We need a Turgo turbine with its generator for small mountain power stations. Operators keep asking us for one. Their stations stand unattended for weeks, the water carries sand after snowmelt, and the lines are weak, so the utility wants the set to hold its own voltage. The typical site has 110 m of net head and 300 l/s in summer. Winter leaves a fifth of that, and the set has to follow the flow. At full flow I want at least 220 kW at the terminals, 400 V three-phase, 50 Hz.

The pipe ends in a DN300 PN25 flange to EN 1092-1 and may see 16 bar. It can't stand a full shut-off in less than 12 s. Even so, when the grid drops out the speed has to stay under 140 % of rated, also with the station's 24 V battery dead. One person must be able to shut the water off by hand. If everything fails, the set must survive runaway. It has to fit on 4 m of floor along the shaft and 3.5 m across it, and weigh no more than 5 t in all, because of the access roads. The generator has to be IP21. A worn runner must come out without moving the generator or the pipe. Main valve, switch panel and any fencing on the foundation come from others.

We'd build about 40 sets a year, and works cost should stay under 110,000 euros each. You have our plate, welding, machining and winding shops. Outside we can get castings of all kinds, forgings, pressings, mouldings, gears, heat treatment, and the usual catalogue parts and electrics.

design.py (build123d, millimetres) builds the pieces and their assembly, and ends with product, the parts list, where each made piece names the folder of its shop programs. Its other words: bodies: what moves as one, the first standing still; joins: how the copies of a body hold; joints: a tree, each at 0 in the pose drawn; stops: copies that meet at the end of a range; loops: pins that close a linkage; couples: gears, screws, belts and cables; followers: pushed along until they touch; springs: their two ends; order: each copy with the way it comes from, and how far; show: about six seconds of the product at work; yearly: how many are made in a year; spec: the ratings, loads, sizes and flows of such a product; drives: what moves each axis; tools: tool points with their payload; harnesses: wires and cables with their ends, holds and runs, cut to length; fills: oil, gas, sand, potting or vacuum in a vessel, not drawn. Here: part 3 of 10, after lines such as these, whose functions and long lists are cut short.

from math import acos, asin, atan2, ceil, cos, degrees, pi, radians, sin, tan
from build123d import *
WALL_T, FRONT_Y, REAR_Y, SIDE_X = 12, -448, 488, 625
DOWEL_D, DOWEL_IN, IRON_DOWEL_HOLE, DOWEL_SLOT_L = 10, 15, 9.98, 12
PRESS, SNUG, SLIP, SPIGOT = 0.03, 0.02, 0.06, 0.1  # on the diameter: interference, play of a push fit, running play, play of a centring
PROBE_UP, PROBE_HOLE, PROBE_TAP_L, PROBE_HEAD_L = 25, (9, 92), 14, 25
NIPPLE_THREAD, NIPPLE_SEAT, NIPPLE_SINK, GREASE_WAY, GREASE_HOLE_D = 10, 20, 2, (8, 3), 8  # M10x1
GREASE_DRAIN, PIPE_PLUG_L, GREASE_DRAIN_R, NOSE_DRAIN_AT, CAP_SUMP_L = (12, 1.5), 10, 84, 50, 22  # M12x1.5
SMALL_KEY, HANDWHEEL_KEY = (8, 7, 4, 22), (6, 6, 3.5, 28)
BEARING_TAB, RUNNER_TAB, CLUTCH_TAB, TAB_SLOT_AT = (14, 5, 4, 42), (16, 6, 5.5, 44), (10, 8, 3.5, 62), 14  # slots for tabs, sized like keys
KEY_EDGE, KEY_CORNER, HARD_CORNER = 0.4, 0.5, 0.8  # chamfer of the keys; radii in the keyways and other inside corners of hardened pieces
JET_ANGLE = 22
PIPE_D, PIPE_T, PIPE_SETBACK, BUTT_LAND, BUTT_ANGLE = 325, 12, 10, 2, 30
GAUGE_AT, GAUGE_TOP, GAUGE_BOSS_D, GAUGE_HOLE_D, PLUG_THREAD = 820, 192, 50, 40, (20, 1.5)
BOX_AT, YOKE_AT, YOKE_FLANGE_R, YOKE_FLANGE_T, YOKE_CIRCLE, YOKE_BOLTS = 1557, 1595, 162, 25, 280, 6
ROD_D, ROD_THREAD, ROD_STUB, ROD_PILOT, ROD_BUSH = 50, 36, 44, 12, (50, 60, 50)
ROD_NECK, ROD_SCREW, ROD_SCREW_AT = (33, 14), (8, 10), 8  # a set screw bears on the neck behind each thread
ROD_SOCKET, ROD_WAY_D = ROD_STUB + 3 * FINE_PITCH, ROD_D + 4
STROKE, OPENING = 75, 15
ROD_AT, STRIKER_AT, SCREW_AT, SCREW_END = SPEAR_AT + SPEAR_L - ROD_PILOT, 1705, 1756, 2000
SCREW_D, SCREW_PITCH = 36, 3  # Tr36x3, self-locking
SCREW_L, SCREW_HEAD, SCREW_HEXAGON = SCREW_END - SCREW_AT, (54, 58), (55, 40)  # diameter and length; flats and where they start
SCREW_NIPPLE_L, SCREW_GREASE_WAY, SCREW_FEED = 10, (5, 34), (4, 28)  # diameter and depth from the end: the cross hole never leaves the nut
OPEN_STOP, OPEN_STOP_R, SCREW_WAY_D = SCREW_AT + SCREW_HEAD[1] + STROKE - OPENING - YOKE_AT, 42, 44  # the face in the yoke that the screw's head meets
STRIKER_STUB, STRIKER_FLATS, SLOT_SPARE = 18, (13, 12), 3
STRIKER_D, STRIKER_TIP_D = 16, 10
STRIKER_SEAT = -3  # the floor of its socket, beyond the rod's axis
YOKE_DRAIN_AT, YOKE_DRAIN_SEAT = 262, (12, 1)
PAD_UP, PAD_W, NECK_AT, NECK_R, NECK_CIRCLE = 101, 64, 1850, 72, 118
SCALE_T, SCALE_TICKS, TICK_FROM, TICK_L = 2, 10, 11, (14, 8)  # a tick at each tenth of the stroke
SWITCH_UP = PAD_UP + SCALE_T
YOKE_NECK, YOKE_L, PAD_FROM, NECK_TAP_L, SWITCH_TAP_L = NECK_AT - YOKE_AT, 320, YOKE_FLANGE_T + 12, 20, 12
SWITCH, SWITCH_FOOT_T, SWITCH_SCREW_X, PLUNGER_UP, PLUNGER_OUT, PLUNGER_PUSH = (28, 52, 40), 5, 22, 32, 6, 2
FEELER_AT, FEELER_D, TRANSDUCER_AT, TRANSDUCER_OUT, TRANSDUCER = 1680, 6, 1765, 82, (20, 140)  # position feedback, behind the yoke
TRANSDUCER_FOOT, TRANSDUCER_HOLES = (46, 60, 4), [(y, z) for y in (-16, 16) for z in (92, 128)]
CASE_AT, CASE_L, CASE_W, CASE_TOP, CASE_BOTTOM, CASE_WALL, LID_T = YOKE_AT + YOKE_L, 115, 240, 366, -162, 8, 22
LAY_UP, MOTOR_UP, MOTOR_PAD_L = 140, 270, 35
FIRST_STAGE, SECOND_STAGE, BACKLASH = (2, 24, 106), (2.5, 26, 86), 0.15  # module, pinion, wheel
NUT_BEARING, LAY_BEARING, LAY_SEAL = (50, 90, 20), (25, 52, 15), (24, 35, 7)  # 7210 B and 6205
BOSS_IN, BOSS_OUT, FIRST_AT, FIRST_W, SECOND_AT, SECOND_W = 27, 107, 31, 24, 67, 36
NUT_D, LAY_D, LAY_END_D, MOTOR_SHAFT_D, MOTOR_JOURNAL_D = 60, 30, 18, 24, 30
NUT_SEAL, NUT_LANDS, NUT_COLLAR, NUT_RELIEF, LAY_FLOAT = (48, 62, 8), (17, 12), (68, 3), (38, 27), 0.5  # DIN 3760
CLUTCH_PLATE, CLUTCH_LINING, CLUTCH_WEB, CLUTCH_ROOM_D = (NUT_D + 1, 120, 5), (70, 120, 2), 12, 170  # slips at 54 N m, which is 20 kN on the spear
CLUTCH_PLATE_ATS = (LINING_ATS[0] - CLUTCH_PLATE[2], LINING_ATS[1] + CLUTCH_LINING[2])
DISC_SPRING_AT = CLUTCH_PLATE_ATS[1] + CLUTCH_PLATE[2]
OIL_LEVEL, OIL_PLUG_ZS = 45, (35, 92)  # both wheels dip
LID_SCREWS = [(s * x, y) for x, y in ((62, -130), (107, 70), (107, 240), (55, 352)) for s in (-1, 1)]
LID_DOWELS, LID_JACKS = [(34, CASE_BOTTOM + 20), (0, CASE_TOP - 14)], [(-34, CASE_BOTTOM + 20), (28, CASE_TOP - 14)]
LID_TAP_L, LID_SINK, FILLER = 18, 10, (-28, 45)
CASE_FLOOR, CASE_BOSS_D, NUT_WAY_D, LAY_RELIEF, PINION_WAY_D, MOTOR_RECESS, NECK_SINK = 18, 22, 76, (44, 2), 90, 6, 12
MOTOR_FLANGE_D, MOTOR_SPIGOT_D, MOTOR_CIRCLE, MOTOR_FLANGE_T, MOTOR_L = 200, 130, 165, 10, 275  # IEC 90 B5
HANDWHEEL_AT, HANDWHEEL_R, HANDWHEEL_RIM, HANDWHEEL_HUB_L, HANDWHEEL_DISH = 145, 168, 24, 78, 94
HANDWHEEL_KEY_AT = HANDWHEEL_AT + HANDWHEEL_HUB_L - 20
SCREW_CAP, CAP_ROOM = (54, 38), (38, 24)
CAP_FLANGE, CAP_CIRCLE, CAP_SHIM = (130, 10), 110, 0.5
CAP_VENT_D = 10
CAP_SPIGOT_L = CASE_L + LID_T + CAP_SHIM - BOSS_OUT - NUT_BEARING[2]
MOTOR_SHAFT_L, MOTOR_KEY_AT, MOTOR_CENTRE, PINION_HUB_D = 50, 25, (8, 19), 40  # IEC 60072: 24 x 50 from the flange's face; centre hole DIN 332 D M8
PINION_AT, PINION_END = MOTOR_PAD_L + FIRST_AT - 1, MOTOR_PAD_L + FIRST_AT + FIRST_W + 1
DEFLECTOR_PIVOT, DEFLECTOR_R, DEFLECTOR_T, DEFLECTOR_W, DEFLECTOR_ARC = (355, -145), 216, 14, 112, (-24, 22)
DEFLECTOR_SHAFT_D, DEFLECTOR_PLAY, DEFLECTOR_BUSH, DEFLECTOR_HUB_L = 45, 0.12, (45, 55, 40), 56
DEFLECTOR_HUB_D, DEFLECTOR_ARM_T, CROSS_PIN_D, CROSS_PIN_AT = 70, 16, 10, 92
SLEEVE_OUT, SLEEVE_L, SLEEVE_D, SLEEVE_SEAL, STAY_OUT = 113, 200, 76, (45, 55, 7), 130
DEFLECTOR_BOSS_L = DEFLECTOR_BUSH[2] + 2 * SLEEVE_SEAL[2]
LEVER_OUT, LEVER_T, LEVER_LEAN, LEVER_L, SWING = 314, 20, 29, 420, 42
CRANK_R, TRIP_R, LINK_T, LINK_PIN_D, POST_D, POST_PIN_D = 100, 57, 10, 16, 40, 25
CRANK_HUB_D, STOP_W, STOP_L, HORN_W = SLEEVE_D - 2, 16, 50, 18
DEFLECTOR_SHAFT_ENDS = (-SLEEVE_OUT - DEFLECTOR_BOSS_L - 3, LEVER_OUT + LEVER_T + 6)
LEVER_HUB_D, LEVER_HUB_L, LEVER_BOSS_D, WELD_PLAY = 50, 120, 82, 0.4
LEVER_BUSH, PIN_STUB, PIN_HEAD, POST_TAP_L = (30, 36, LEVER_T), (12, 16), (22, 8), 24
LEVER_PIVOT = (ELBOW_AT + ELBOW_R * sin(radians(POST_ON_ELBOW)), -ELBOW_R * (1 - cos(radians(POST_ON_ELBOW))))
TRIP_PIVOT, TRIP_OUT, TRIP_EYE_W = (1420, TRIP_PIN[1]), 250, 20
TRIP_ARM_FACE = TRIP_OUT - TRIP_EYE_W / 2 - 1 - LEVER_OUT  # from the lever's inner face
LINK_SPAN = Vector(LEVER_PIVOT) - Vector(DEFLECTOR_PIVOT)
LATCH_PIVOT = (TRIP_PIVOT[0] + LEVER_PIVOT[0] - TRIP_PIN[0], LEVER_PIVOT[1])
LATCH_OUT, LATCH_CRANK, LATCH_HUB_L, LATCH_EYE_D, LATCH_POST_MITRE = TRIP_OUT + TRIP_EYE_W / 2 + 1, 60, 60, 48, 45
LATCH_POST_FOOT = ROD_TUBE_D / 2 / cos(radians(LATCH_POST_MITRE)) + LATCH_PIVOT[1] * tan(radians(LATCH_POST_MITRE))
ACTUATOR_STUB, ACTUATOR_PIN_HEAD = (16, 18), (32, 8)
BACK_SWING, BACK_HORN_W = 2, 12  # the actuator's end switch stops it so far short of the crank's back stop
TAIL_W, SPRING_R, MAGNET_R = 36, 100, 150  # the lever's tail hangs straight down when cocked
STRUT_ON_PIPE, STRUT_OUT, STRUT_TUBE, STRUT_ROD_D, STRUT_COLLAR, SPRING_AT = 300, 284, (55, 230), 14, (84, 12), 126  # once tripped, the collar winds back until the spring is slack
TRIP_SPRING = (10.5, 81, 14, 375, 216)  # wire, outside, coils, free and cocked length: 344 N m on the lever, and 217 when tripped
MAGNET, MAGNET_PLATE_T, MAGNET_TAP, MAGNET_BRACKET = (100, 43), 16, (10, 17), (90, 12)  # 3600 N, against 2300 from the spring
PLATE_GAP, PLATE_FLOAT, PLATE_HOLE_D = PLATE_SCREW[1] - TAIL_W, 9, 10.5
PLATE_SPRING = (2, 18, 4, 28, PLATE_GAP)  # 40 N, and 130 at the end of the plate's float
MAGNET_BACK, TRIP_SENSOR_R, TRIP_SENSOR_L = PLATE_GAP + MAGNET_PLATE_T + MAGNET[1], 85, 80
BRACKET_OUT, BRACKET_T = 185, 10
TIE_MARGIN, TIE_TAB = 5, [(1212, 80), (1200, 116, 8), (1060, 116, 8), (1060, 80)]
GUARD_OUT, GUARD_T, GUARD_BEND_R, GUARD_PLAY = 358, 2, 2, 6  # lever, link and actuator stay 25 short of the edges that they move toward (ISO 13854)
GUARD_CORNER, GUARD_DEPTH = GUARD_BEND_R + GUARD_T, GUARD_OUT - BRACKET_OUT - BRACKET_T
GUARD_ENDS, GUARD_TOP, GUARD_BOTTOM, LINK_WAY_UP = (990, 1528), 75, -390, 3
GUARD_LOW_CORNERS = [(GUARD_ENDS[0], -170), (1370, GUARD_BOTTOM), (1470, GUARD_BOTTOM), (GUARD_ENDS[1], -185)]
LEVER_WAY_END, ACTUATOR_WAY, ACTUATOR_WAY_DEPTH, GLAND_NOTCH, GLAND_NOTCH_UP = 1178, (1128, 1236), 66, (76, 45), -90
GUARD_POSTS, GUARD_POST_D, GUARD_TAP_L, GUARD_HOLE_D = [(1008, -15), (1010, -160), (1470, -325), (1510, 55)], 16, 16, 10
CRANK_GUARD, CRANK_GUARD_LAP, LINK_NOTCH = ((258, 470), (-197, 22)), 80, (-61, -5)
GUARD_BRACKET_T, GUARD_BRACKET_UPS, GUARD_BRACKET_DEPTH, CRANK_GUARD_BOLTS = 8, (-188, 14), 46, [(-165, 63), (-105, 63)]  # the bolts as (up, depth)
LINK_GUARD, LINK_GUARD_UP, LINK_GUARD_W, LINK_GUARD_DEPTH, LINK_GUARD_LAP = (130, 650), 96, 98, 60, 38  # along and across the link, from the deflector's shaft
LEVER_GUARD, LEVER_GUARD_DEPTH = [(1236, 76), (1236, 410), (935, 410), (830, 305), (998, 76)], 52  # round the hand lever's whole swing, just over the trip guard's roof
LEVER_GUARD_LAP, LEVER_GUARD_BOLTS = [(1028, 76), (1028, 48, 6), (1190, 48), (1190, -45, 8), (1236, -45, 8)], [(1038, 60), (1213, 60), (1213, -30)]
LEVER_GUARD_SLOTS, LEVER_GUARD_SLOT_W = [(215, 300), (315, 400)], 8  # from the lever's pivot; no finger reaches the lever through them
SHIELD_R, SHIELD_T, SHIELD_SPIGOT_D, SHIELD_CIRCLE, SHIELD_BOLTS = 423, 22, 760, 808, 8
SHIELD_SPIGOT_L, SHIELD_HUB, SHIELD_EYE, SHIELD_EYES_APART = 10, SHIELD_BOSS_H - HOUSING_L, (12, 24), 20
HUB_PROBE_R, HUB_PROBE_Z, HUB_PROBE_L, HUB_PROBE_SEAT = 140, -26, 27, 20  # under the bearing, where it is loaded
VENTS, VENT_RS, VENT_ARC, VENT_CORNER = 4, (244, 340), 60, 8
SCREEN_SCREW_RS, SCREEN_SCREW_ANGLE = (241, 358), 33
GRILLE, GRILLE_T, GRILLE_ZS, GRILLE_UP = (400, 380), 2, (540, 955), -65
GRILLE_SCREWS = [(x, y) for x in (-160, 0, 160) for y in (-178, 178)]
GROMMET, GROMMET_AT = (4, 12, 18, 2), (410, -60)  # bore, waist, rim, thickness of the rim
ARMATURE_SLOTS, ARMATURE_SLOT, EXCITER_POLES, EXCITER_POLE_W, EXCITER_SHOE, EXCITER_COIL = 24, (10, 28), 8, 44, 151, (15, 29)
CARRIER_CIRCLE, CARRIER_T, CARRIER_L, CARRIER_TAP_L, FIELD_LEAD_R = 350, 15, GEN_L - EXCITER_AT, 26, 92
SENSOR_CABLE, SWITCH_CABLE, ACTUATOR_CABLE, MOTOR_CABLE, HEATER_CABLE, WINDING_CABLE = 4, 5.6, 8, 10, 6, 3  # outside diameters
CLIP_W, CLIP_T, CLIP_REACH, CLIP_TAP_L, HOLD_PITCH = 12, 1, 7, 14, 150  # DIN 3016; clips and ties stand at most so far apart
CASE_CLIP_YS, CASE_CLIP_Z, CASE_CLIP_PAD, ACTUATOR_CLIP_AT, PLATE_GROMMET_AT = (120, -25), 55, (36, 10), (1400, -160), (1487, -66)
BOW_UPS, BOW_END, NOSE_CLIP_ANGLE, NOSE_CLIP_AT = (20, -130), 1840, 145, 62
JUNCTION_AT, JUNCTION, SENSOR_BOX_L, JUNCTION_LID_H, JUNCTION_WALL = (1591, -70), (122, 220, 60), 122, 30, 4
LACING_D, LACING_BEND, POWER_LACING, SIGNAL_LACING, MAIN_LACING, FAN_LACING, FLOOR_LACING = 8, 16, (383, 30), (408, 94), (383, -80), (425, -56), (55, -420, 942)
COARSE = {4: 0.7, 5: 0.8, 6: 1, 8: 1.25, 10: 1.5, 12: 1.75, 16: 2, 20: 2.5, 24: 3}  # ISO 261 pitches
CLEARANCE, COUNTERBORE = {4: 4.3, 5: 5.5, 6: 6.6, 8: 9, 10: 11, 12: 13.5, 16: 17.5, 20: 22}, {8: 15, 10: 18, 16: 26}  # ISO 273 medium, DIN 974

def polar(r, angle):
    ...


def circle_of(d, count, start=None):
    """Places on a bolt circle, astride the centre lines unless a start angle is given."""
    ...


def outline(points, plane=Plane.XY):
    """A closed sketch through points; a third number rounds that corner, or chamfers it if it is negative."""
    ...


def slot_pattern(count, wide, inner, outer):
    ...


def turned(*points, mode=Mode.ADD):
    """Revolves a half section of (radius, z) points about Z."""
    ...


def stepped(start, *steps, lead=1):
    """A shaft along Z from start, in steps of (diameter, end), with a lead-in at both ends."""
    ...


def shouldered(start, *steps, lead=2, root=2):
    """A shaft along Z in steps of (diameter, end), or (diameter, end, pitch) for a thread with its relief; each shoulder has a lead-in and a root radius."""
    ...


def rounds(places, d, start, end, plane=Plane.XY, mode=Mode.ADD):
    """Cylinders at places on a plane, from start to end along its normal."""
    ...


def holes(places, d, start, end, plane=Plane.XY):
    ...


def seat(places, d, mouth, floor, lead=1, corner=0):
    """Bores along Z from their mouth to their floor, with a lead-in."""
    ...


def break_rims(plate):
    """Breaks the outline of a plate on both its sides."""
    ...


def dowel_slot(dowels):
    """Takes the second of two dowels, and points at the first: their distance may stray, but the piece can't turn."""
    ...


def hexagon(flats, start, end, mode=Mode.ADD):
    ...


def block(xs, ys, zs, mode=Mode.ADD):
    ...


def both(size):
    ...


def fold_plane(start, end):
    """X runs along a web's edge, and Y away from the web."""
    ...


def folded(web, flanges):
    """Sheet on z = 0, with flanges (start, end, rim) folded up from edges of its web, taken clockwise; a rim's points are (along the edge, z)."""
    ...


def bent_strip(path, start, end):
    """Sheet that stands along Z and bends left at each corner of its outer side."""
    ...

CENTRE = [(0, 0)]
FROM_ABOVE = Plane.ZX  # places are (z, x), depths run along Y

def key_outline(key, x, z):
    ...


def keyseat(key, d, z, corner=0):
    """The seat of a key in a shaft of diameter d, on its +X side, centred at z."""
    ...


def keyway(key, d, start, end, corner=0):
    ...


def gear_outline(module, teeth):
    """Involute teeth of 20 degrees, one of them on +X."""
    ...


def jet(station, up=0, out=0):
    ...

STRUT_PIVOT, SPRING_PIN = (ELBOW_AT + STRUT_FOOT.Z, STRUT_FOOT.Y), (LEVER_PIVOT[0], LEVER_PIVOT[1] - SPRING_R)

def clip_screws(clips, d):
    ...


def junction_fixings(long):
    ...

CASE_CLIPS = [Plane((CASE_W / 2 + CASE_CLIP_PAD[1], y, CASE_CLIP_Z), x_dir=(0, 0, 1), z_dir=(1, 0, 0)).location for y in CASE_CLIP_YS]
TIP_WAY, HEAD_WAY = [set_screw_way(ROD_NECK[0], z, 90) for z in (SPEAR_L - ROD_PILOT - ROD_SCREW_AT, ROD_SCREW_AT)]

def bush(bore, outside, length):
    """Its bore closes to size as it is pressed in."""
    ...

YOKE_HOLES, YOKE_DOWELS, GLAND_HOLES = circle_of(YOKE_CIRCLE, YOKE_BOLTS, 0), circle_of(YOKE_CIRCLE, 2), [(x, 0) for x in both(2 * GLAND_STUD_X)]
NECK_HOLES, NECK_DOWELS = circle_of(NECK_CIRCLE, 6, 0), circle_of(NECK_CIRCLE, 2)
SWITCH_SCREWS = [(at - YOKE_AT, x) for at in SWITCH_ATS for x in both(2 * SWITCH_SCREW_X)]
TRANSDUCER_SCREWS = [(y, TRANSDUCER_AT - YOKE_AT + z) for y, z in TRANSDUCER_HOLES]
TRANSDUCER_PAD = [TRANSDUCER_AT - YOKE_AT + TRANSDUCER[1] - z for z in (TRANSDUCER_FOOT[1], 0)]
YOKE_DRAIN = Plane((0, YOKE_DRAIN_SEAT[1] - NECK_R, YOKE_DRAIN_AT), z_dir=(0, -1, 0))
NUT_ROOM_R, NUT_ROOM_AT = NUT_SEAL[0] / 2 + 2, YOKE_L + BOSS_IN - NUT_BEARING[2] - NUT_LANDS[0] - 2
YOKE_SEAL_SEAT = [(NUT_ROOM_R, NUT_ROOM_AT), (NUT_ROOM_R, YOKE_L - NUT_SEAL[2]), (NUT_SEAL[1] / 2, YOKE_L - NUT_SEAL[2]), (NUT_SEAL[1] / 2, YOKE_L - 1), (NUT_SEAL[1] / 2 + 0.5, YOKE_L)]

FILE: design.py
def yoke_casting():
    """A cone with a window in each side, a pad on top and one behind."""
    with BuildPart() as yoke:
        turned((0, 0), (YOKE_FLANGE_R, 0, 2), (YOKE_FLANGE_R, YOKE_FLANGE_T, 3), (110, YOKE_FLANGE_T, 8), (NECK_R + 3, YOKE_NECK - 5), (NECK_R, YOKE_NECK), (NECK_R, YOKE_L), (0, YOKE_L))
        block(both(PAD_W), (0, PAD_UP), (YOKE_FLANGE_T, YOKE_NECK))
        block(both(2 * PAD_W), (PAD_UP, YOKE_FLANGE_R), (PAD_FROM, YOKE_NECK), Mode.SUBTRACT)
        block((0, TRANSDUCER_OUT), both(TRANSDUCER_FOOT[0]), TRANSDUCER_PAD)
        turned((0, 0), (98, 0), (60, YOKE_NECK - 15), (OPEN_STOP_R, OPEN_STOP - 8), (OPEN_STOP_R, OPEN_STOP), (SCREW_WAY_D / 2, OPEN_STOP), (SCREW_WAY_D / 2, YOKE_L), (0, YOKE_L),
               mode=Mode.SUBTRACT)
        extrude(outline([(58, -68, 28), (230, -42, 24), (230, 42, 24), (58, 68, 28)], Plane.ZY), YOKE_FLANGE_R, both=True, mode=Mode.SUBTRACT)
    return yoke.part


def striker_slot(wide=STRIKER_D + SPIGOT):
    """Keeps the rod from turning; the striker reaches neither end."""
    with BuildSketch(FROM_ABOVE) as sketch:
        with Locations((STRIKER_AT - OPENING - YOKE_AT + STROKE / 2, 0)):
            SlotCenterToCenter(STROKE + 2 * SLOT_SPARE, wide)
    return sketch.sketch


def make_yoke():
    with BuildPart() as yoke:
        add(yoke_casting())
        extrude(striker_slot(), PAD_UP, mode=Mode.SUBTRACT)
        holes(SWITCH_SCREWS, 5, PAD_UP - SWITCH_TAP_L, PAD_UP, FROM_ABOVE)
        holes(TRANSDUCER_SCREWS, 5, TRANSDUCER_OUT - SWITCH_TAP_L, TRANSDUCER_OUT, Plane.YZ)
        holes(YOKE_HOLES, CLEARANCE[16], 0, YOKE_FLANGE_T)
        holes(YOKE_DOWELS, DOWEL_D, 0, DOWEL_IN)
        holes(NECK_HOLES, 10, YOKE_L - NECK_TAP_L, YOKE_L)
        holes(NECK_DOWELS, IRON_DOWEL_HOLE, YOKE_L - DOWEL_IN, YOKE_L)
        turned((0, NUT_ROOM_AT), *YOKE_SEAL_SEAT, (0, YOKE_L), mode=Mode.SUBTRACT)
        holes(CENTRE, 6 - COARSE[6], -NECK_R, 0, YOKE_DRAIN)
        holes(CENTRE, 6, -PROBE_TAP_L, 0, YOKE_DRAIN)
        holes(CENTRE, YOKE_DRAIN_SEAT[0], 0, YOKE_DRAIN_SEAT[1] + 1, YOKE_DRAIN)
    return yoke.part


TICKS = [(STRIKER_AT - OPENING - YOKE_AT + STROKE * k / SCALE_TICKS, TICK_L[k % 5 > 0]) for k in range(SCALE_TICKS + 1)]
ENGRAVING = 0.3


def scale_blank():
    with BuildPart() as blank:
        block(both(PAD_W), (0, SCALE_T), (PAD_FROM + 1, YOKE_NECK))
        fillet(blank.edges().filter_by(Axis.Y), 3)
        extrude(striker_slot(STRIKER_D + 2), SCALE_T, mode=Mode.SUBTRACT)
        holes(SWITCH_SCREWS, CLEARANCE[5], 0, SCALE_T, FROM_ABOVE)
    return blank.part


def make_scale_plate():
    """Lies under the limit switches; the striker shows the spear's opening on it."""
    with BuildPart() as plate:
        add(scale_blank())
        for z, long in TICKS:
            block((-TICK_FROM, -TICK_FROM - long), (SCALE_T - ENGRAVING, SCALE_T), [z + side for side in both(ENGRAVING)], Mode.SUBTRACT)
    return plate.part


def make_lead_screw():
    """Its head is screwed home on the spear rod, and locked by a set screw; a nipple in its end feeds the thread inside the nut."""
    with BuildPart() as screw:
        shouldered(0, SCREW_HEAD, (SCREW_D, SCREW_L, SCREW_PITCH))
        hexagon(*SCREW_HEXAGON, SCREW_HEAD[1])
        holes(CENTRE, ROD_THREAD, 0, ROD_SOCKET)
        holes(CENTRE, ROD_SCREW[0], -1, ROD_D, HEAD_WAY)
        holes(CENTRE, NIPPLE_THREAD, SCREW_L - SCREW_NIPPLE_L, SCREW_L)
        holes(CENTRE, SCREW_GREASE_WAY[0], SCREW_L - SCREW_GREASE_WAY[1], SCREW_L)
        holes([(0, SCREW_L - SCREW_FEED[1])], SCREW_FEED[0], *both(SCREW_D), Plane.YZ)
    return screw.part


STRIKER_SHANK, STRIKER_L = SWITCH_UP + 15 - STRIKER_SEAT, SWITCH_UP + PLUNGER_UP + 10 - STRIKER_SEAT


def make_striker():
    """Screwed into the rod; one runs in the yoke's slot and works the limit switches, the other pushes the transducer's feeler."""
    flats, long = STRIKER_FLATS
    with BuildPart() as pin:
        shouldered(-STRIKER_STUB, (12, 0, COARSE[12]), (STRIKER_D - SNUG, STRIKER_SHANK), (STRIKER_TIP_D, STRIKER_L), lead=1.2)
        for side in (-1, 1):
            block((side * flats / 2, side * flats), both(STRIKER_D), (STRIKER_SHANK - long, STRIKER_SHANK), Mode.SUBTRACT)
    return pin.part


def case_outline(inset=0, z=0):
    half, top, bottom = CASE_W / 2 - inset, CASE_TOP - inset, CASE_BOTTOM + inset
    return outline([(-half, bottom, half - 2), (half, bottom, half - 2), (half, top, 62 - inset), (-half, top, 62 - inset)], Plane.XY.offset(z))


LAY, MOTOR = [(0, LAY_UP)], [(0, MOTOR_UP)]
MOTOR_BOLTS = [(x, y + MOTOR_UP) for x, y in circle_of(MOTOR_CIRCLE, 4)]

OIL_PLUGS = [Plane((0, CASE_BOTTOM, OIL_PLUG_ZS[0]), z_dir=(0, 1, 0)), Plane((CASE_W / 2, OIL_LEVEL, OIL_PLUG_ZS[1]), z_dir=(-1, 0, 0))]  # drain and level
CAP_HOLES = circle_of(CAP_CIRCLE, 6)


def gear_case_casting():
    with BuildPart() as room:
        with BuildSketch(Plane.XY.offset(CASE_FLOOR)) as plan:
            add(case_outline(CASE_WALL))
            with Locations(LID_SCREWS + LID_DOWELS + LID_JACKS):
                Circle(CASE_BOSS_D / 2, mode=Mode.SUBTRACT)
            offset(amount=-5)
            offset(amount=5)  # blends the bosses into the wall
        extrude(amount=CASE_L)
        fillet(room.edges().group_by(Axis.Z)[0], 4)
    with BuildPart() as case:
        extrude(case_outline(), CASE_L)
        fillet(case.edges().group_by(Axis.Z)[0], 6)
        add(room.part, mode=Mode.SUBTRACT)
        rounds(MOTOR, MOTOR_FLANGE_D - 10, -MOTOR_PAD_L, 10)
        rounds(CENTRE, 2 * NECK_R, 0, BOSS_IN)
        rounds(LAY, 76, 0, BOSS_IN)
        for clip in CASE_CLIPS:  # pads, so that the screws of the cable clips don't reach the oil
            rounds(CENTRE, CASE_CLIP_PAD[0], -CASE_CLIP_PAD[1] - 1, 0, Plane(clip))
        holes(CENTRE, NUT_WAY_D, 0, BOSS_IN)
        holes(MOTOR, PINION_WAY_D, -MOTOR_PAD_L, CASE_FLOOR)
    return case.part


def make_gear_case():
    with BuildPart() as case:
        add(gear_case_casting())
        seat(CENTRE, NUT_BEARING[1] + SNUG, BOSS_IN, BOSS_IN - NUT_BEARING[2])
        seat(LAY, LAY_BEARING[1] + SNUG, BOSS_IN, BOSS_IN - LAY_BEARING[2])
        holes(LAY, LAY_RELIEF[0], BOSS_IN - LAY_BEARING[2] - LAY_RELIEF[1], BOSS_IN)
        holes(MOTOR, MOTOR_SPIGOT_D, -MOTOR_PAD_L, MOTOR_RECESS - MOTOR_PAD_L)  # IEC 90 B5
        holes(MOTOR_BOLTS[2:], 10 - COARSE[10], -MOTOR_PAD_L, CASE_FLOOR)
        holes(MOTOR_BOLTS, 10, -MOTOR_PAD_L, NECK_TAP_L - MOTOR_PAD_L)
        holes(NECK_HOLES, CLEARANCE[10], 0, BOSS_IN)
        holes(NECK_HOLES, COUNTERBORE[10], BOSS_IN - NECK_SINK, BOSS_IN)
        holes(NECK_DOWELS[:1], DOWEL_D, 0, BOSS_IN)
        extrude(dowel_slot(NECK_DOWELS), DOWEL_IN, mode=Mode.SUBTRACT)
        for screw in clip_screws(CASE_CLIPS, MOTOR_CABLE):
            holes(CENTRE, 5, -CLIP_TAP_L, 0, Plane(screw))
        holes(LID_SCREWS, 8, CASE_L - LID_TAP_L, CASE_L)
        holes(LID_DOWELS, IRON_DOWEL_HOLE, CASE_L - DOWEL_IN, CASE_L)
        holes([FILLER[::-1]], PLUG_THREAD[0], CASE_TOP - CASE_WALL - 1, CASE_TOP, FROM_ABOVE)
        for plug in OIL_PLUGS:
            holes(CENTRE, GREASE_DRAIN[0], 0, CASE_WALL + 1, plug)
    return case.part


LID_BOSS, LID_RECESS = BOSS_OUT - CASE_L, 3


def gear_lid_casting():
    with BuildPart() as lid:
        extrude(case_outline(), LID_T)
        fillet(lid.edges().group_by(Axis.Z)[-1], 4)
        chamfer(lid.edges().group_by(Axis.Z)[0], 1.5)
        extrude(case_outline(26), LID_RECESS, mode=Mode.SUBTRACT)
        rounds(CENTRE, 156, LID_BOSS, LID_RECESS)
        rounds(LAY, 76, LID_BOSS, LID_RECESS)
    return lid.part


def make_gear_lid():
    with BuildPart() as lid:
        add(gear_lid_casting())
        seat(CENTRE, NUT_BEARING[1] + SNUG, LID_BOSS, LID_T)
        holes(CAP_HOLES, 8, LID_T - LID_TAP_L, LID_T)
        holes(LID_JACKS, 8, 0, LID_T)  # two of its screws push it off its dowels
        seat(LAY, LAY_BEARING[1] + SNUG, LID_BOSS, LID_BOSS + LAY_BEARING[2] + LAY_FLOAT)
        holes(LAY, LAY_SEAL[1], LID_BOSS, LID_T)
        holes(LID_SCREWS, CLEARANCE[8], 0, LID_T)
        holes(LID_SCREWS, COUNTERBORE[8], LID_T - LID_SINK, LID_T)
        holes(LID_DOWELS[:1], DOWEL_D, 0, DOWEL_IN)
        extrude(dowel_slot(LID_DOWELS), DOWEL_IN, mode=Mode.SUBTRACT)
    return lid.part


CAP_VENT = Plane((0, -SCREW_CAP[0] / 2, CAP_ROOM[1] - 6), z_dir=(0, 1, 0))
CAP_SEAL_AT = 2 - CAP_SPIGOT_L


def screw_cap_blank():
    (d, high), (flange, thick), spigot, floor = SCREW_CAP, CAP_FLANGE, (NUT_BEARING[1] - SPIGOT) / 2, CAP_SEAL_AT + NUT_SEAL[2]
    room = [(0, CAP_ROOM[1]), (CAP_ROOM[0] / 2, CAP_ROOM[1]), (CAP_ROOM[0] / 2, floor + 4), (NUT_ROOM_R, floor + 4), (NUT_ROOM_R, floor), (NUT_SEAL[1] / 2, floor),
            (NUT_SEAL[1] / 2, CAP_SEAL_AT, -0.5), (NUT_WAY_D / 2, CAP_SEAL_AT), (NUT_WAY_D / 2, -CAP_SPIGOT_L)]
    with BuildPart() as blank:
        turned(*room, (spigot, -CAP_SPIGOT_L, -1), (spigot, 0), (flange / 2, 0), (flange / 2, thick, -1), (d / 2, thick, 1), (d / 2, high, 4), (0, high))
    return blank.part


def make_screw_cap():
    """Takes the rear thrust bearing's load, holds the nut's seal and covers the end of the lead screw."""
    (d, high), thick = SCREW_CAP, CAP_FLANGE[1]
    with BuildPart() as cap:
        add(screw_cap_blank())
        holes(CAP_HOLES, CLEARANCE[8], 0, thick)
        holes(CENTRE, CAP_VENT_D, 0, d / 2, CAP_VENT)  # always open: air and spent grease leave here as the screw comes in
        holes(CENTRE, PLUG_THREAD[0], CAP_ROOM[1], high)  # plugged; lets the grease gun reach the screw's nipple
    return cap.part


def make_cap_shim():
    """Its sheet is picked at assembly, so that the thrust bearings keep 0.03 of end play"""
    with BuildPart() as shim:
        add(make_ring(NUT_BEARING[1] + 1, CAP_FLANGE[0], CAP_SHIM))
        holes(CAP_HOLES, CLEARANCE[8], 0, CAP_SHIM)
    return shim.part


NUT_SPAN, NUT_COLLAR_FACE = BOSS_OUT - BOSS_IN, CLUTCH_PLATE_ATS[0] - BOSS_IN
NUT_ENDS, CLUTCH_THREAD = (-NUT_BEARING[2] - NUT_LANDS[0], NUT_SPAN + NUT_BEARING[2] + NUT_LANDS[1]), (DISC_SPRING_AT + 1 - BOSS_IN, NUT_SPAN - 2)
CLUTCH_TAB_AT = (NUT_COLLAR_FACE - NUT_COLLAR[1] + NUT_SPAN) / 2


def clutch_slots(r):
    return [Rot(0, 0, turn) * key_outline(CLUTCH_TAB, r, CLUTCH_TAB_AT) for turn in (0, 180)]


def make_drive_nut():
    """Turns between two angular contact bearings and two seals, carries the slip clutch and draws the lead screw; z = 0 is its front shoulder"""
    (bore, _, wide), (start, end) = NUT_BEARING, NUT_ENDS
    with BuildPart() as nut:
        shouldered(start, (NUT_SEAL[0], -wide), (bore + PRESS / 2, 0), (NUT_D - 2, NUT_COLLAR_FACE - NUT_COLLAR[1]), (NUT_COLLAR[0], NUT_COLLAR_FACE),
                   (NUT_D - SLIP, CLUTCH_THREAD[1]), (NUT_D - 3, NUT_SPAN), (bore + PRESS / 2, NUT_SPAN + wide), (NUT_SEAL[0], end), lead=1, root=0.5)
        holes(CENTRE, SCREW_D, start, end)
        holes(CENTRE, NUT_RELIEF[0], start, start + NUT_RELIEF[1])
        for slot in clutch_slots(NUT_D / 2 - CLUTCH_TAB[2]):
            extrude(slot, CLUTCH_TAB[1], mode=Mode.SUBTRACT)
    return nut.part


def make_clutch_plate():
    """Its two tabs drive the nut"""
    wide, _, deep, _ = CLUTCH_TAB
    with BuildPart() as plate:
        add(make_ring(*CLUTCH_PLATE))
        extrude(slot_pattern(2, wide - 0.2, NUT_D / 2 - deep + 0.1, NUT_COLLAR[0] / 2), CLUTCH_PLATE[2])
    return plate.part


def make_first_wheel():
    with BuildPart() as wheel:
        extrude(gear_outline(*FIRST_STAGE[::2]), FIRST_W)
        seat(CENTRE, LAY_D, 0, FIRST_W / 2)
        seat(CENTRE, LAY_D, FIRST_W, FIRST_W / 2)
        keyway(SMALL_KEY, LAY_D, 0, FIRST_W, KEY_CORNER)
    return wheel.part


def make_second_wheel():
    """Runs on the drive nut; the clutch's linings grip its web"""
    with BuildPart() as wheel:
        extrude(gear_outline(*SECOND_STAGE[::2]), SECOND_W)
        seat(CENTRE, CLUTCH_ROOM_D, SECOND_W, CLUTCH_WEB, corner=3)
        seat(CENTRE, NUT_D, 0, CLUTCH_WEB)
    return wheel.part


def make_lay_shaft():
    """Carries the first wheel, the second pinion and the handwheel; z counts from the gear case's face."""
    bore, _, wide = LAY_BEARING
    hub_end = HANDWHEEL_AT + HANDWHEEL_HUB_L
    with BuildPart() as shaft:
        shouldered(BOSS_IN - wide, (bore + PRESS / 2, BOSS_IN), (LAY_D + PRESS, FIRST_AT + FIRST_W), (38, SECOND_AT - 1), (56, SECOND_AT + SECOND_W + 1), (LAY_D + 1, BOSS_OUT),
                   (bore + PRESS / 2, BOSS_OUT + wide + 2), (LAY_SEAL[0], HANDWHEEL_AT), (LAY_END_D - 0.02, hub_end - 1), (12, hub_end + 23, COARSE[12]), lead=1.2, root=0.8)
        extrude(Pos(0, 0, SECOND_AT - 1) * gear_outline(*SECOND_STAGE[:2]), SECOND_W + 2)
        keyseat(SMALL_KEY, LAY_D, FIRST_AT + FIRST_W / 2, KEY_CORNER)
        keyseat(HANDWHEEL_KEY, LAY_END_D, HANDWHEEL_KEY_AT, KEY_CORNER)
    return shaft.part


def make_motor_pinion():
    """Its long hub stands on the shoulder of the motor's shaft, in the flange's face at z = 0"""
    hub = PINION_HUB_D / 2
    with BuildPart() as pinion:
        turned((0, 0), (hub, 0, -1), (hub, PINION_AT, 1), (hub + 1.4, PINION_AT), (0, PINION_END))
        extrude(Pos(0, 0, PINION_AT) * gear_outline(*FIRST_STAGE[:2]), PINION_END - PINION_AT)
        seat(CENTRE, MOTOR_SHAFT_D, 0, PINION_END, 0.5)
        keyway(SMALL_KEY, MOTOR_SHAFT_D, 0, PINION_END, KEY_CORNER)
    return pinion.part


# ---------------------------------------------------------------- Jet deflector and its linkage

def deflector_casting():
    """A fork that rises through the jet and turns it down into the tailrace; z = 0 is the jet's middle"""
    arm, outer, root = DEFLECTOR_W / 2, DEFLECTOR_R + DEFLECTOR_T, DEFLECTOR_R - 25
    back, hub_end = arm + DEFLECTOR_ARM_T, arm + DEFLECTOR_HUB_L
    low, high = DEFLECTOR_ARC
    with BuildPart() as deflector:
        blade = [(DEFLECTOR_R, 0), (outer, 0), (outer, arm + 2, 6), (DEFLECTOR_R - 11, back), (root, back), (root, arm), (DEFLECTOR_R, arm, 8)]  # its corner clears the runner's rim
        revolve(outline(blade, Plane.XZ.rotated((0, 0, low))), Axis.Z, high - low)
        extrude(outline([(0, -26), *[polar(root + 8, angle) for angle in (low, 0, high)], (0, 26)], Plane.XY.offset(arm)), DEFLECTOR_ARM_T)
        with BuildPart():  # a rib with blended roots
            flank = [(DEFLECTOR_T, arm), (DEFLECTOR_T, back), (DEFLECTOR_T / 2, back, 4), (DEFLECTOR_T / 2, hub_end)]
            extrude(outline(flank + [(-y, *rest) for y, *rest in flank[::-1]], Plane.YZ), root)
            extrude(outline([(0, hub_end), (root, back), (DEFLECTOR_R, hub_end)], Plane.XZ), DEFLECTOR_T, both=True, mode=Mode.SUBTRACT)
        rounds(CENTRE, DEFLECTOR_HUB_D, arm, hub_end)
        hub = deflector.faces().filter_by(GeomType.CYLINDER).sort_by(Axis.X)[0]
        fillet(hub.edges().filter_by_position(Axis.Z, back - 1, hub_end - 1), 3)
        extrude(outline([polar(DEFLECTOR_R + 2, high + 0.5), polar(outer + 1, high - 7), polar(outer + 10, high + 1)]), DEFLECTOR_W, mode=Mode.SUBTRACT)  # cutting edge
        mirror(about=Plane.XY)
    return deflector.part


def make_deflector():
    with BuildPart() as deflector:
        add(deflector_casting())
        holes(CENTRE, DEFLECTOR_SHAFT_D, -SLEEVE_OUT, SLEEVE_OUT)
        holes([(CROSS_PIN_AT, 0)], CROSS_PIN_D, *both(DEFLECTOR_HUB_D + 2), FROM_ABOVE)
    return deflector.part


def make_deflector_shaft():
    """Borne on both sides of the jet"""
    start, end = DEFLECTOR_SHAFT_ENDS
    with BuildPart() as shaft:
        stepped(start, (DEFLECTOR_SHAFT_D - DEFLECTOR_PLAY, end), lead=2)
        holes([(CROSS_PIN_AT, 0)], CROSS_PIN_D, *both(DEFLECTOR_HUB_D), FROM_ABOVE)
        holes([(0, LEVER_OUT + LEVER_T / 2)], CROSS_PIN_D, *both(DEFLECTOR_HUB_D), Plane.YZ.rotated((0, 0, -LEVER_LEAN)))
    return shaft.part


def make_deflector_sleeve():
    return make_ring(DEFLECTOR_BUSH[1], SLEEVE_D, SLEEVE_L)


def make_deflector_boss():
    return make_ring(DEFLECTOR_BUSH[1], SLEEVE_D, DEFLECTOR_BOSS_L)


def make_deflector_bush():
    return bush(*DEFLECTOR_BUSH)


def make_crank_stop():
    """Welded along the sleeve"""
    with BuildPart() as stop:
        Box(STOP_W, STOP_W, STOP_L, align=(Align.MIN, Align.CENTER, Align.MAX))
    return stop.part


def make_deflector_crank():
    """One horn meets the stop when the blade is right across the jet, the other just beyond the cocked place"""
    reach, flank = SLEEVE_D / 2 + STOP_W, STOP_W / 2
    horn = [(0, -flank), (reach, -flank, 2), (reach, -flank - HORN_W, 8), (0, -flank - HORN_W)]
    back_horn = [(0, flank), (reach, flank, 2), (reach, flank + BACK_HORN_W, 8), (0, flank + HORN_W)]
    with BuildPart() as crank:
        extrude(outline([(-30, 0), (30, 0), (16, CRANK_R + 18, 14), (-16, CRANK_R + 18, 14)]), LEVER_T)
        rounds(CENTRE, CRANK_HUB_D, 0, LEVER_T)
        extrude(Rot(0, 0, 180 - SWING / 2) * outline(horn), LEVER_T)
        extrude(Rot(0, 0, 180 + SWING / 2 + BACK_SWING) * outline(back_horn), LEVER_T)
        holes(CENTRE, DEFLECTOR_SHAFT_D, 0, LEVER_T)
        holes([(0, CRANK_R)], 12, 0, LEVER_T)
        holes([(0, LEVER_T / 2)], CROSS_PIN_D, *both(SLEEVE_D), Plane.YZ)
    return crank.part


FORK_HOLES = [(0, TRIP_R), polar(SPRING_R, LEVER_LEAN - 90)]
MAGNET_WAY = Plane(Rot(0, 0, LATCH_CRANK) * Pos(-TAIL_W / 2, -MAGNET_R, LEVER_T / 2) * Rot(0, -90, 0))  # on the edge of the latch arm's tail, looking at the magnet
TRIP_SENSOR_AT = tuple(Vector(LATCH_PIVOT) + polar(TRIP_SENSOR_R, LEVER_LEAN - LATCH_CRANK - 90))[:2]


def lever_tail(reach, corner, turn=LEVER_LEAN):
    half = TAIL_W / 2
    extrude(Rot(0, 0, turn) * outline([(-half, 0), (-half, -reach - half, corner), (half, -reach - half, corner), (half, 0)]), LEVER_T)


def make_hand_lever():
    """Shows where the deflector stands, and works it by hand when the spring is slackened for service."""
    with BuildPart() as lever:
        extrude(outline([(-20, 0), (20, 0), (13, 270), (8, LEVER_L), (-8, LEVER_L), (-13, 270)]), LEVER_T)
        rounds(CENTRE, LEVER_BOSS_D, 0, LEVER_T)
        rounds([(0, LEVER_L)], 26, 0, LEVER_T)
        rounds([(0, 245)], 44, 0, LEVER_T)
        lever_tail(SPRING_R, 16)
        break_rims(lever)
        holes(CENTRE, LEVER_HUB_D + WELD_PLAY, 0, LEVER_T)
        holes([(0, CRANK_R)], PIN_STUB[0], 0, LEVER_T)
        holes(FORK_HOLES, LINK_PIN_D, 0, LEVER_T)
    return lever.part


def make_lever_hub():
    """Joins the hand lever and the trip arm, and has a bush in each end"""
    return make_ring(LEVER_BUSH[1], LEVER_HUB_D, LEVER_HUB_L)


def trip_arm_blank():
    with BuildPart() as blank:
        extrude(outline([(-26, 0), (26, 0), (16, TRIP_R + 18, 14), (-16, TRIP_R + 18, 14)]), LEVER_T)
        rounds(CENTRE, LEVER_BOSS_D, 0, LEVER_T)
        lever_tail(SPRING_R, 16)
        holes(CENTRE, LEVER_HUB_D + WELD_PLAY, 0, LEVER_T)
    return blank.part


def make_trip_arm():
    """Makes a fork with the hand lever for the pins of actuator and spring strut"""
    with BuildPart() as arm:
        add(trip_arm_blank())
        holes(FORK_HOLES, PIN_STUB[0], 0, LEVER_T)
    return arm.part


def latch_arm_blank():
    with BuildPart() as blank:
        with BuildSketch():
            SlotCenterPoint((0, TRIP_R / 2), (0, TRIP_R), LATCH_EYE_D)
            Circle(LEVER_BOSS_D / 2)
        extrude(amount=LEVER_T)
        lever_tail(MAGNET_R, 6, LATCH_CRANK)
        holes(CENTRE, LEVER_HUB_D + WELD_PLAY, 0, LEVER_T)
    return blank.part


def make_latch_arm():
    """Takes the actuator's thrust to the magnet, and swings with the lever when that lets go; the plate's screw slides and rocks in its tail"""
    with BuildPart() as arm:
        add(latch_arm_blank())
        holes([(0, TRIP_R)], ACTUATOR_STUB[0], 0, LEVER_T)
        holes(CENTRE, PLATE_HOLE_D, -TAIL_W, 0, MAGNET_WAY)
    return arm.part


def make_latch_hub():
    return make_ring(LEVER_BUSH[1], LEVER_HUB_D, LATCH_HUB_L)


def make_lever_bush():
    return bush(*LEVER_BUSH)


def make_link():
    with BuildPart() as link:
        with BuildSketch():
            with Locations((LINK_SPAN.length / 2, 0)):
                SlotCenterToCenter(LINK_SPAN.length, 36)
        extrude(amount=LINK_T)
        holes([(0, 0), (LINK_SPAN.length, 0)], LINK_PIN_D, 0, LINK_T)
    return link.part


def shoulder_pin(length, d=LINK_PIN_D, stub=PIN_STUB, head=PIN_HEAD):
    """A threaded stub under z = 0, a plain shank, and a hexagon head."""
    with BuildPart() as pin:
        shouldered(-stub[1], (stub[0], 0, COARSE[stub[0]]), (d - SLIP, length + 2), lead=1.2)
        hexagon(head[0], length, length + head[1])
    return pin.part


def make_link_pin():
    return shoulder_pin(LINK_T + 0.4)


def make_trip_pin():
    return shoulder_pin(LEVER_T - TRIP_ARM_FACE + 1)


def make_actuator_pin():
    return shoulder_pin(TRIP_EYE_W + 1.4, POST_PIN_D, ACTUATOR_STUB, ACTUATOR_PIN_HEAD)


def post(length, eye, pin_d=POST_PIN_D, start=0):
    """Welded on at z = 0; an eye turns on its end, kept by a washer and screw."""
    end = length + eye + 0.2
    with BuildPart() as bar:
        shouldered(start, (POST_D, length - 0.4), (pin_d - SLIP, end), lead=1, root=0.8)
        holes(CENTRE, 12, end - POST_TAP_L, end)
    return bar.part


def make_lever_post():
    return post(LEVER_OUT + LEVER_T - LEVER_HUB_L - PIPE_D / 2, LEVER_HUB_L, LEVER_BUSH[0])


def make_latch_post():
    """Its foot is mitred to lie on the flank of the rod tube"""
    with BuildPart() as bar:
        add(post(LATCH_OUT + LEVER_T - LATCH_HUB_L - LATCH_POST_FOOT, LATCH_HUB_L, LEVER_BUSH[0], -POST_D))
        split(bisect_by=Plane.XY.rotated((LATCH_POST_MITRE, 0, 0)))
    return bar.part


def make_strut_post():
    return post(STRUT_OUT - TRIP_EYE_W / 2 - PIPE_D / 2, TRIP_EYE_W)


TIE_PLATE_TAPS = [(JUNCTION_AT[0] + x, JUNCTION_AT[1] + y) for x, y in junction_fixings(JUNCTION[1])] + [(ACTUATOR_CLIP_AT[0], ACTUATOR_CLIP_AT[1] - ACTUATOR_CABLE / 2 - CLIP_REACH)]
TIE_END, TIE_TOP = [at + size / 2 + TIE_MARGIN for at, size in zip(JUNCTION_AT, JUNCTION)]
BOW_PATH = [(TIE_END, BOW_UPS[0]), (BOW_END, BOW_UPS[0]), (BOW_END, BOW_UPS[1]), (TIE_END, BOW_UPS[1])]


def tie_plate_blank():
    (left, right), (knee, heel, toe, hip) = [end + side for end, side in zip(GUARD_ENDS, both(2 * TIE_MARGIN))], GUARD_LOW_CORNERS
    top, bottom = GUARD_TOP + TIE_MARGIN, GUARD_BOTTOM - TIE_MARGIN
    skirt = [(left, knee[1] - TIE_MARGIN, 8), (heel[0], bottom, 8), (toe[0] + TIE_MARGIN, bottom, 8), (right, hip[1], 8), (TIE_END, hip[1], 24), (TIE_END, TIE_TOP, 12), (right, TIE_TOP, 8)]
    with BuildPart() as blank:
        extrude(outline([(left, top, 8), *skirt, (right, top, 8), *TIE_TAB]), BRACKET_T)
        holes([LEVER_PIVOT, LATCH_PIVOT, STRUT_PIVOT], POST_D + 0.2, 0, BRACKET_T)
        holes(GUARD_POSTS, GUARD_POST_D + 0.2, 0, BRACKET_T)
        holes([PLATE_GROMMET_AT], GROMMET[1], 0, BRACKET_T)
    return blank.part


def make_tie_plate():
    """Ties the three posts, is the back of the trip's guard, and carries the magnet, the sensor that reports the latch shut, and the junction box."""
    with BuildPart() as plate:
        add(tie_plate_blank())
        break_rims(plate)
        holes([TRIP_SENSOR_AT], 12, 0, BRACKET_T)
        holes(TIE_PLATE_TAPS, 5, 0, BRACKET_T)  # for the junction box and the actuator's cable clip
    return plate.part


def bent_lacing_bar(corners):
    with BuildPart() as bar:
        with BuildLine() as path:
            FilletPolyline(*corners, radius=LACING_BEND)
        with BuildSketch(Plane(corners[0], z_dir=Vector(corners[1]) - Vector(corners[0]))):
            Circle(LACING_D / 2)
        sweep(path=path.wire())
    return bar.part


def make_cable_bow():
    """Welded to the tie plate's end, it carries the spear's four cables past the yoke's window and the striker"""
    return bent_lacing_bar(BOW_PATH)


def make_magnet_bracket():
    """Stands on the tie plate, and holds the magnet at the origin"""
    (wide, thick), foot = MAGNET_BRACKET, BRACKET_OUT + BRACKET_T - LATCH_OUT - LEVER_T / 2
    with BuildPart() as bracket:
        extrude(outline([(foot, -wide / 2), (35, -wide / 2, 30), (35, wide / 2, 30), (foot, wide / 2)]), thick)
        holes(CENTRE, CLEARANCE[MAGNET_TAP[0]], 0, thick)
    return bracket.part


def make_trip_spring():
    """Throws the blade across the jet within a third of a second when the magnet lets go"""
    wire, outside, _, _, cocked = TRIP_SPRING
    return make_ring(outside - 2 * wire, outside, cocked)


def make_plate_spring():
    """Lays the plate flat on the magnet, and takes up the actuator's overtravel"""
    wire, outside, _, _, fitted = PLATE_SPRING
    return make_ring(outside - 2 * wire, outside, fitted)


# ---------------------------------------------------------------- Guards over the trip

LEVER_WAY = (GUARD_OUT - LEVER_OUT - LEVER_T - GUARD_PLAY, GUARD_OUT - LEVER_OUT + GUARD_PLAY)
SKIRT_PATH, SKIRT_DEPTHS = [(GUARD_ENDS[0], LINK_WAY_UP), *GUARD_LOW_CORNERS, (GUARD_ENDS[1], GUARD_TOP - GUARD_CORNER)], (GUARD_T, GUARD_DEPTH - 1)
SHELF_PATH, SHELF_DEPTHS = [(ACTUATOR_WAY[0], GUARD_TOP), (GUARD_ENDS[0], GUARD_TOP), (GUARD_ENDS[0], LINK_WAY_UP + GUARD_T)], (LEVER_WAY[1], GUARD_DEPTH)
ALONG_LINK = fold_plane(DEFLECTOR_PIVOT, LEVER_PIVOT).location * Pos(0, LINK_GUARD_UP)
LINK_GUARD_HOLE = (LINK_GUARD[1] + LINK_GUARD_LAP - 15, 0)
LINK_GUARD_BOLT = tuple((ALONG_LINK * Pos(*LINK_GUARD_HOLE)).position)[:2]


def rear_wall_depth(station):
    return GUARD_OUT - (REAR_Y - jet(station).position.Y) / cos(radians(JET_ANGLE))

def trip_guard_sheet():
    """Its roof is cut back for the hand lever and the actuator's motor."""
    left, right = [(end, GUARD_TOP - GUARD_CORNER) for end in GUARD_ENDS]
    rim = [(left[0], LEVER_WAY[0]), (LEVER_WAY_END, LEVER_WAY[0], 4), (LEVER_WAY_END, ACTUATOR_WAY_DEPTH, 4), (ACTUATOR_WAY[1], ACTUATOR_WAY_DEPTH, 4),
           (ACTUATOR_WAY[1], SKIRT_DEPTHS[1], 4), (right[0], SKIRT_DEPTHS[1])]
    return [left, *[(*corner, GUARD_CORNER) for corner in GUARD_LOW_CORNERS], right], [(left, right, [(at - left[0], *rest) for at, *rest in rim])]


def make_trip_guard():
    """Covers spring, latch, magnet and the lever's pins."""
    with BuildPart() as guard:
        folded(*trip_guard_sheet())
        holes([*GUARD_POSTS, LINK_GUARD_BOLT, *LEVER_GUARD_BOLTS], GUARD_HOLE_D, 0, GUARD_T)
    return guard.part


def make_guard_skirt():
    """Welded round the trip guard; the junction box closes its notch."""
    wide, deep = GLAND_NOTCH
    with BuildPart() as skirt:
        bent_strip(SKIRT_PATH, *SKIRT_DEPTHS)
        block((GUARD_ENDS[1] - GUARD_T, GUARD_ENDS[1]), [GLAND_NOTCH_UP + y for y in both(wide)], (GUARD_DEPTH - deep, GUARD_DEPTH), Mode.SUBTRACT)
    return skirt.part


def make_guard_shelf():
    """Welded on the tie plate; closes the guard behind lever and link."""
    with BuildPart() as shelf:
        bent_strip(SHELF_PATH, *SHELF_DEPTHS)
    return shelf.part


def make_guard_post():
    with BuildPart() as bar:
        rounds(CENTRE, GUARD_POST_D, 0, GUARD_DEPTH + BRACKET_T - GUARD_T)
        holes(CENTRE, 8, 0, GUARD_TAP_L)
    return bar.part


def crank_guard_sheet():
    """Three flanges reach the casing's rear wall; the fourth laps the bracket, and is notched for the link."""
    (left, right), (low, high) = [(a + GUARD_CORNER, b - GUARD_CORNER) for a, b in CRANK_GUARD]
    (near, far), long, wide = [rear_wall_depth(at) - GUARD_T for at in (left, right)], right - left, high - low
    under, over, floor = *[high - up for up in LINK_NOTCH], GUARD_OUT - LEVER_OUT - LEVER_T - LINK_T - GUARD_CORNER
    lap = [(0, CRANK_GUARD_LAP), (over, CRANK_GUARD_LAP, 3), (over, floor, 3), (under, floor, 3), (under, CRANK_GUARD_LAP, 3), (wide, CRANK_GUARD_LAP)]
    corners = [(left, low), (left, high), (right, high), (right, low)]
    return corners[::-1], list(zip(corners, corners[1:] + corners[:1], ([(0, near), (wide, near)], [(0, near), (long, far)], lap, [(0, far), (long, near)])))


def make_crank_guard():
    """Covers the deflector's crank and its stop."""
    with BuildPart() as guard:
        folded(*crank_guard_sheet())
        holes(CRANK_GUARD_BOLTS, GUARD_HOLE_D, CRANK_GUARD[0][1] - GUARD_T, CRANK_GUARD[0][1], Plane.YZ)
    return guard.part


def make_guard_bracket():
    """Welded on the casing's rear wall, square to the jet; X is up, and Y the depth."""
    foot = rear_wall_depth(CRANK_GUARD[0][1] - GUARD_T - GUARD_BRACKET_T)
    with BuildPart() as bracket:
        block(GUARD_BRACKET_UPS, (GUARD_BRACKET_DEPTH, foot), (0, GUARD_BRACKET_T))
        holes(CRANK_GUARD_BOLTS, 8, 0, GUARD_BRACKET_T)
    return bracket.part


def link_guard_sheet():
    """A channel whose ends stand upright, with a tab at each."""
    (start, end), half = LINK_GUARD, LINK_GUARD_W / 2 - GUARD_CORNER
    skew, tab = half * LINK_SPAN.Y / LINK_SPAN.X, half / 2
    top, bottom = [(start + skew, half), (end + skew, half)], [(end - skew, -half), (start - skew, -half)]
    web = [*top, (end + LINK_GUARD_LAP, tab, 6), (end + LINK_GUARD_LAP, -tab, 6), *bottom, (start - LINK_GUARD_LAP, -tab, 6), (start - LINK_GUARD_LAP, tab, 6)]
    return web[::-1], [(*edge, [(0, LINK_GUARD_DEPTH, 4), (end - start, LINK_GUARD_DEPTH, 4)]) for edge in (top, bottom)]


def make_link_guard():
    """Welded on the crank guard, and bolted to the trip guard."""
    with BuildPart() as guard:
        folded(*link_guard_sheet())
        holes([LINK_GUARD_HOLE], GUARD_HOLE_D, 0, GUARD_T)
    return guard.part


LEVER_GUARD_OUTLINE = [LEVER_GUARD[0], *[(*corner, GUARD_CORNER) for corner in LEVER_GUARD[1:-1]], LEVER_GUARD[-1]]


def make_lever_guard():
    """Shows the hand lever through its slots, and is bolted to the trip guard."""
    with BuildPart() as guard:
        extrude(outline([*LEVER_GUARD_OUTLINE[1:], *LEVER_GUARD_LAP]), GUARD_T)
        with BuildSketch():
            with Locations(LEVER_PIVOT):
                for inner, outer in LEVER_GUARD_SLOTS:
                    with PolarLocations((inner + outer) / 2, 15, 75, 52.5):
                        SlotOverall(outer - inner, LEVER_GUARD_SLOT_W)
        extrude(amount=GUARD_T, mode=Mode.SUBTRACT)
        holes(LEVER_GUARD_BOLTS, GUARD_HOLE_D, 0, GUARD_T)
    return guard.part


def make_lever_guard_band():
    """Welded between the lever guard's front and back; open below, where the lever comes in."""
    with BuildPart() as band:
        bent_strip(LEVER_GUARD, 0, LEVER_GUARD_DEPTH)
    return band.part


def make_lever_guard_back():
    """Stands between the hand lever and the actuator's motor."""
    with BuildPart() as back:
        extrude(outline(LEVER_GUARD_OUTLINE), GUARD_T)
    return back.part


# ---------------------------------------------------------------- Generator frame

SHIELD_HOLES, JACKING_HOLES = circle_of(SHIELD_CIRCLE, SHIELD_BOLTS, 90), circle_of(SHIELD_CIRCLE, 2, 90 - 180 / SHIELD_BOLTS)
SHIELD_EYES = [Plane.YZ.rotated((0, 0, 90 + turn)).offset(SHIELD_R) for turn in both(SHIELD_EYES_APART)]
SCREEN_FIXINGS = [(r, side * SCREEN_SCREW_ANGLE) for r, sides in zip(SCREEN_SCREW_RS, ((-1, 1), (-1, 0, 1))) for side in sides]
SCREEN_SCREWS = [polar(r, angle + k * 360 / VENTS) for k in range(VENTS) for r, angle in SCREEN_FIXINGS]
HUB_PROBE = Plane((0, -HUB_PROBE_R, HUB_PROBE_Z), z_dir=(0, -1, 0))
SIDE_SCREWS = [(z + x, GRILLE_UP + y) for z in GRILLE_ZS for x, y in GRILLE_SCREWS]
CARRIER_HOLES = circle_of(CARRIER_CIRCLE, EXCITER_POLES)
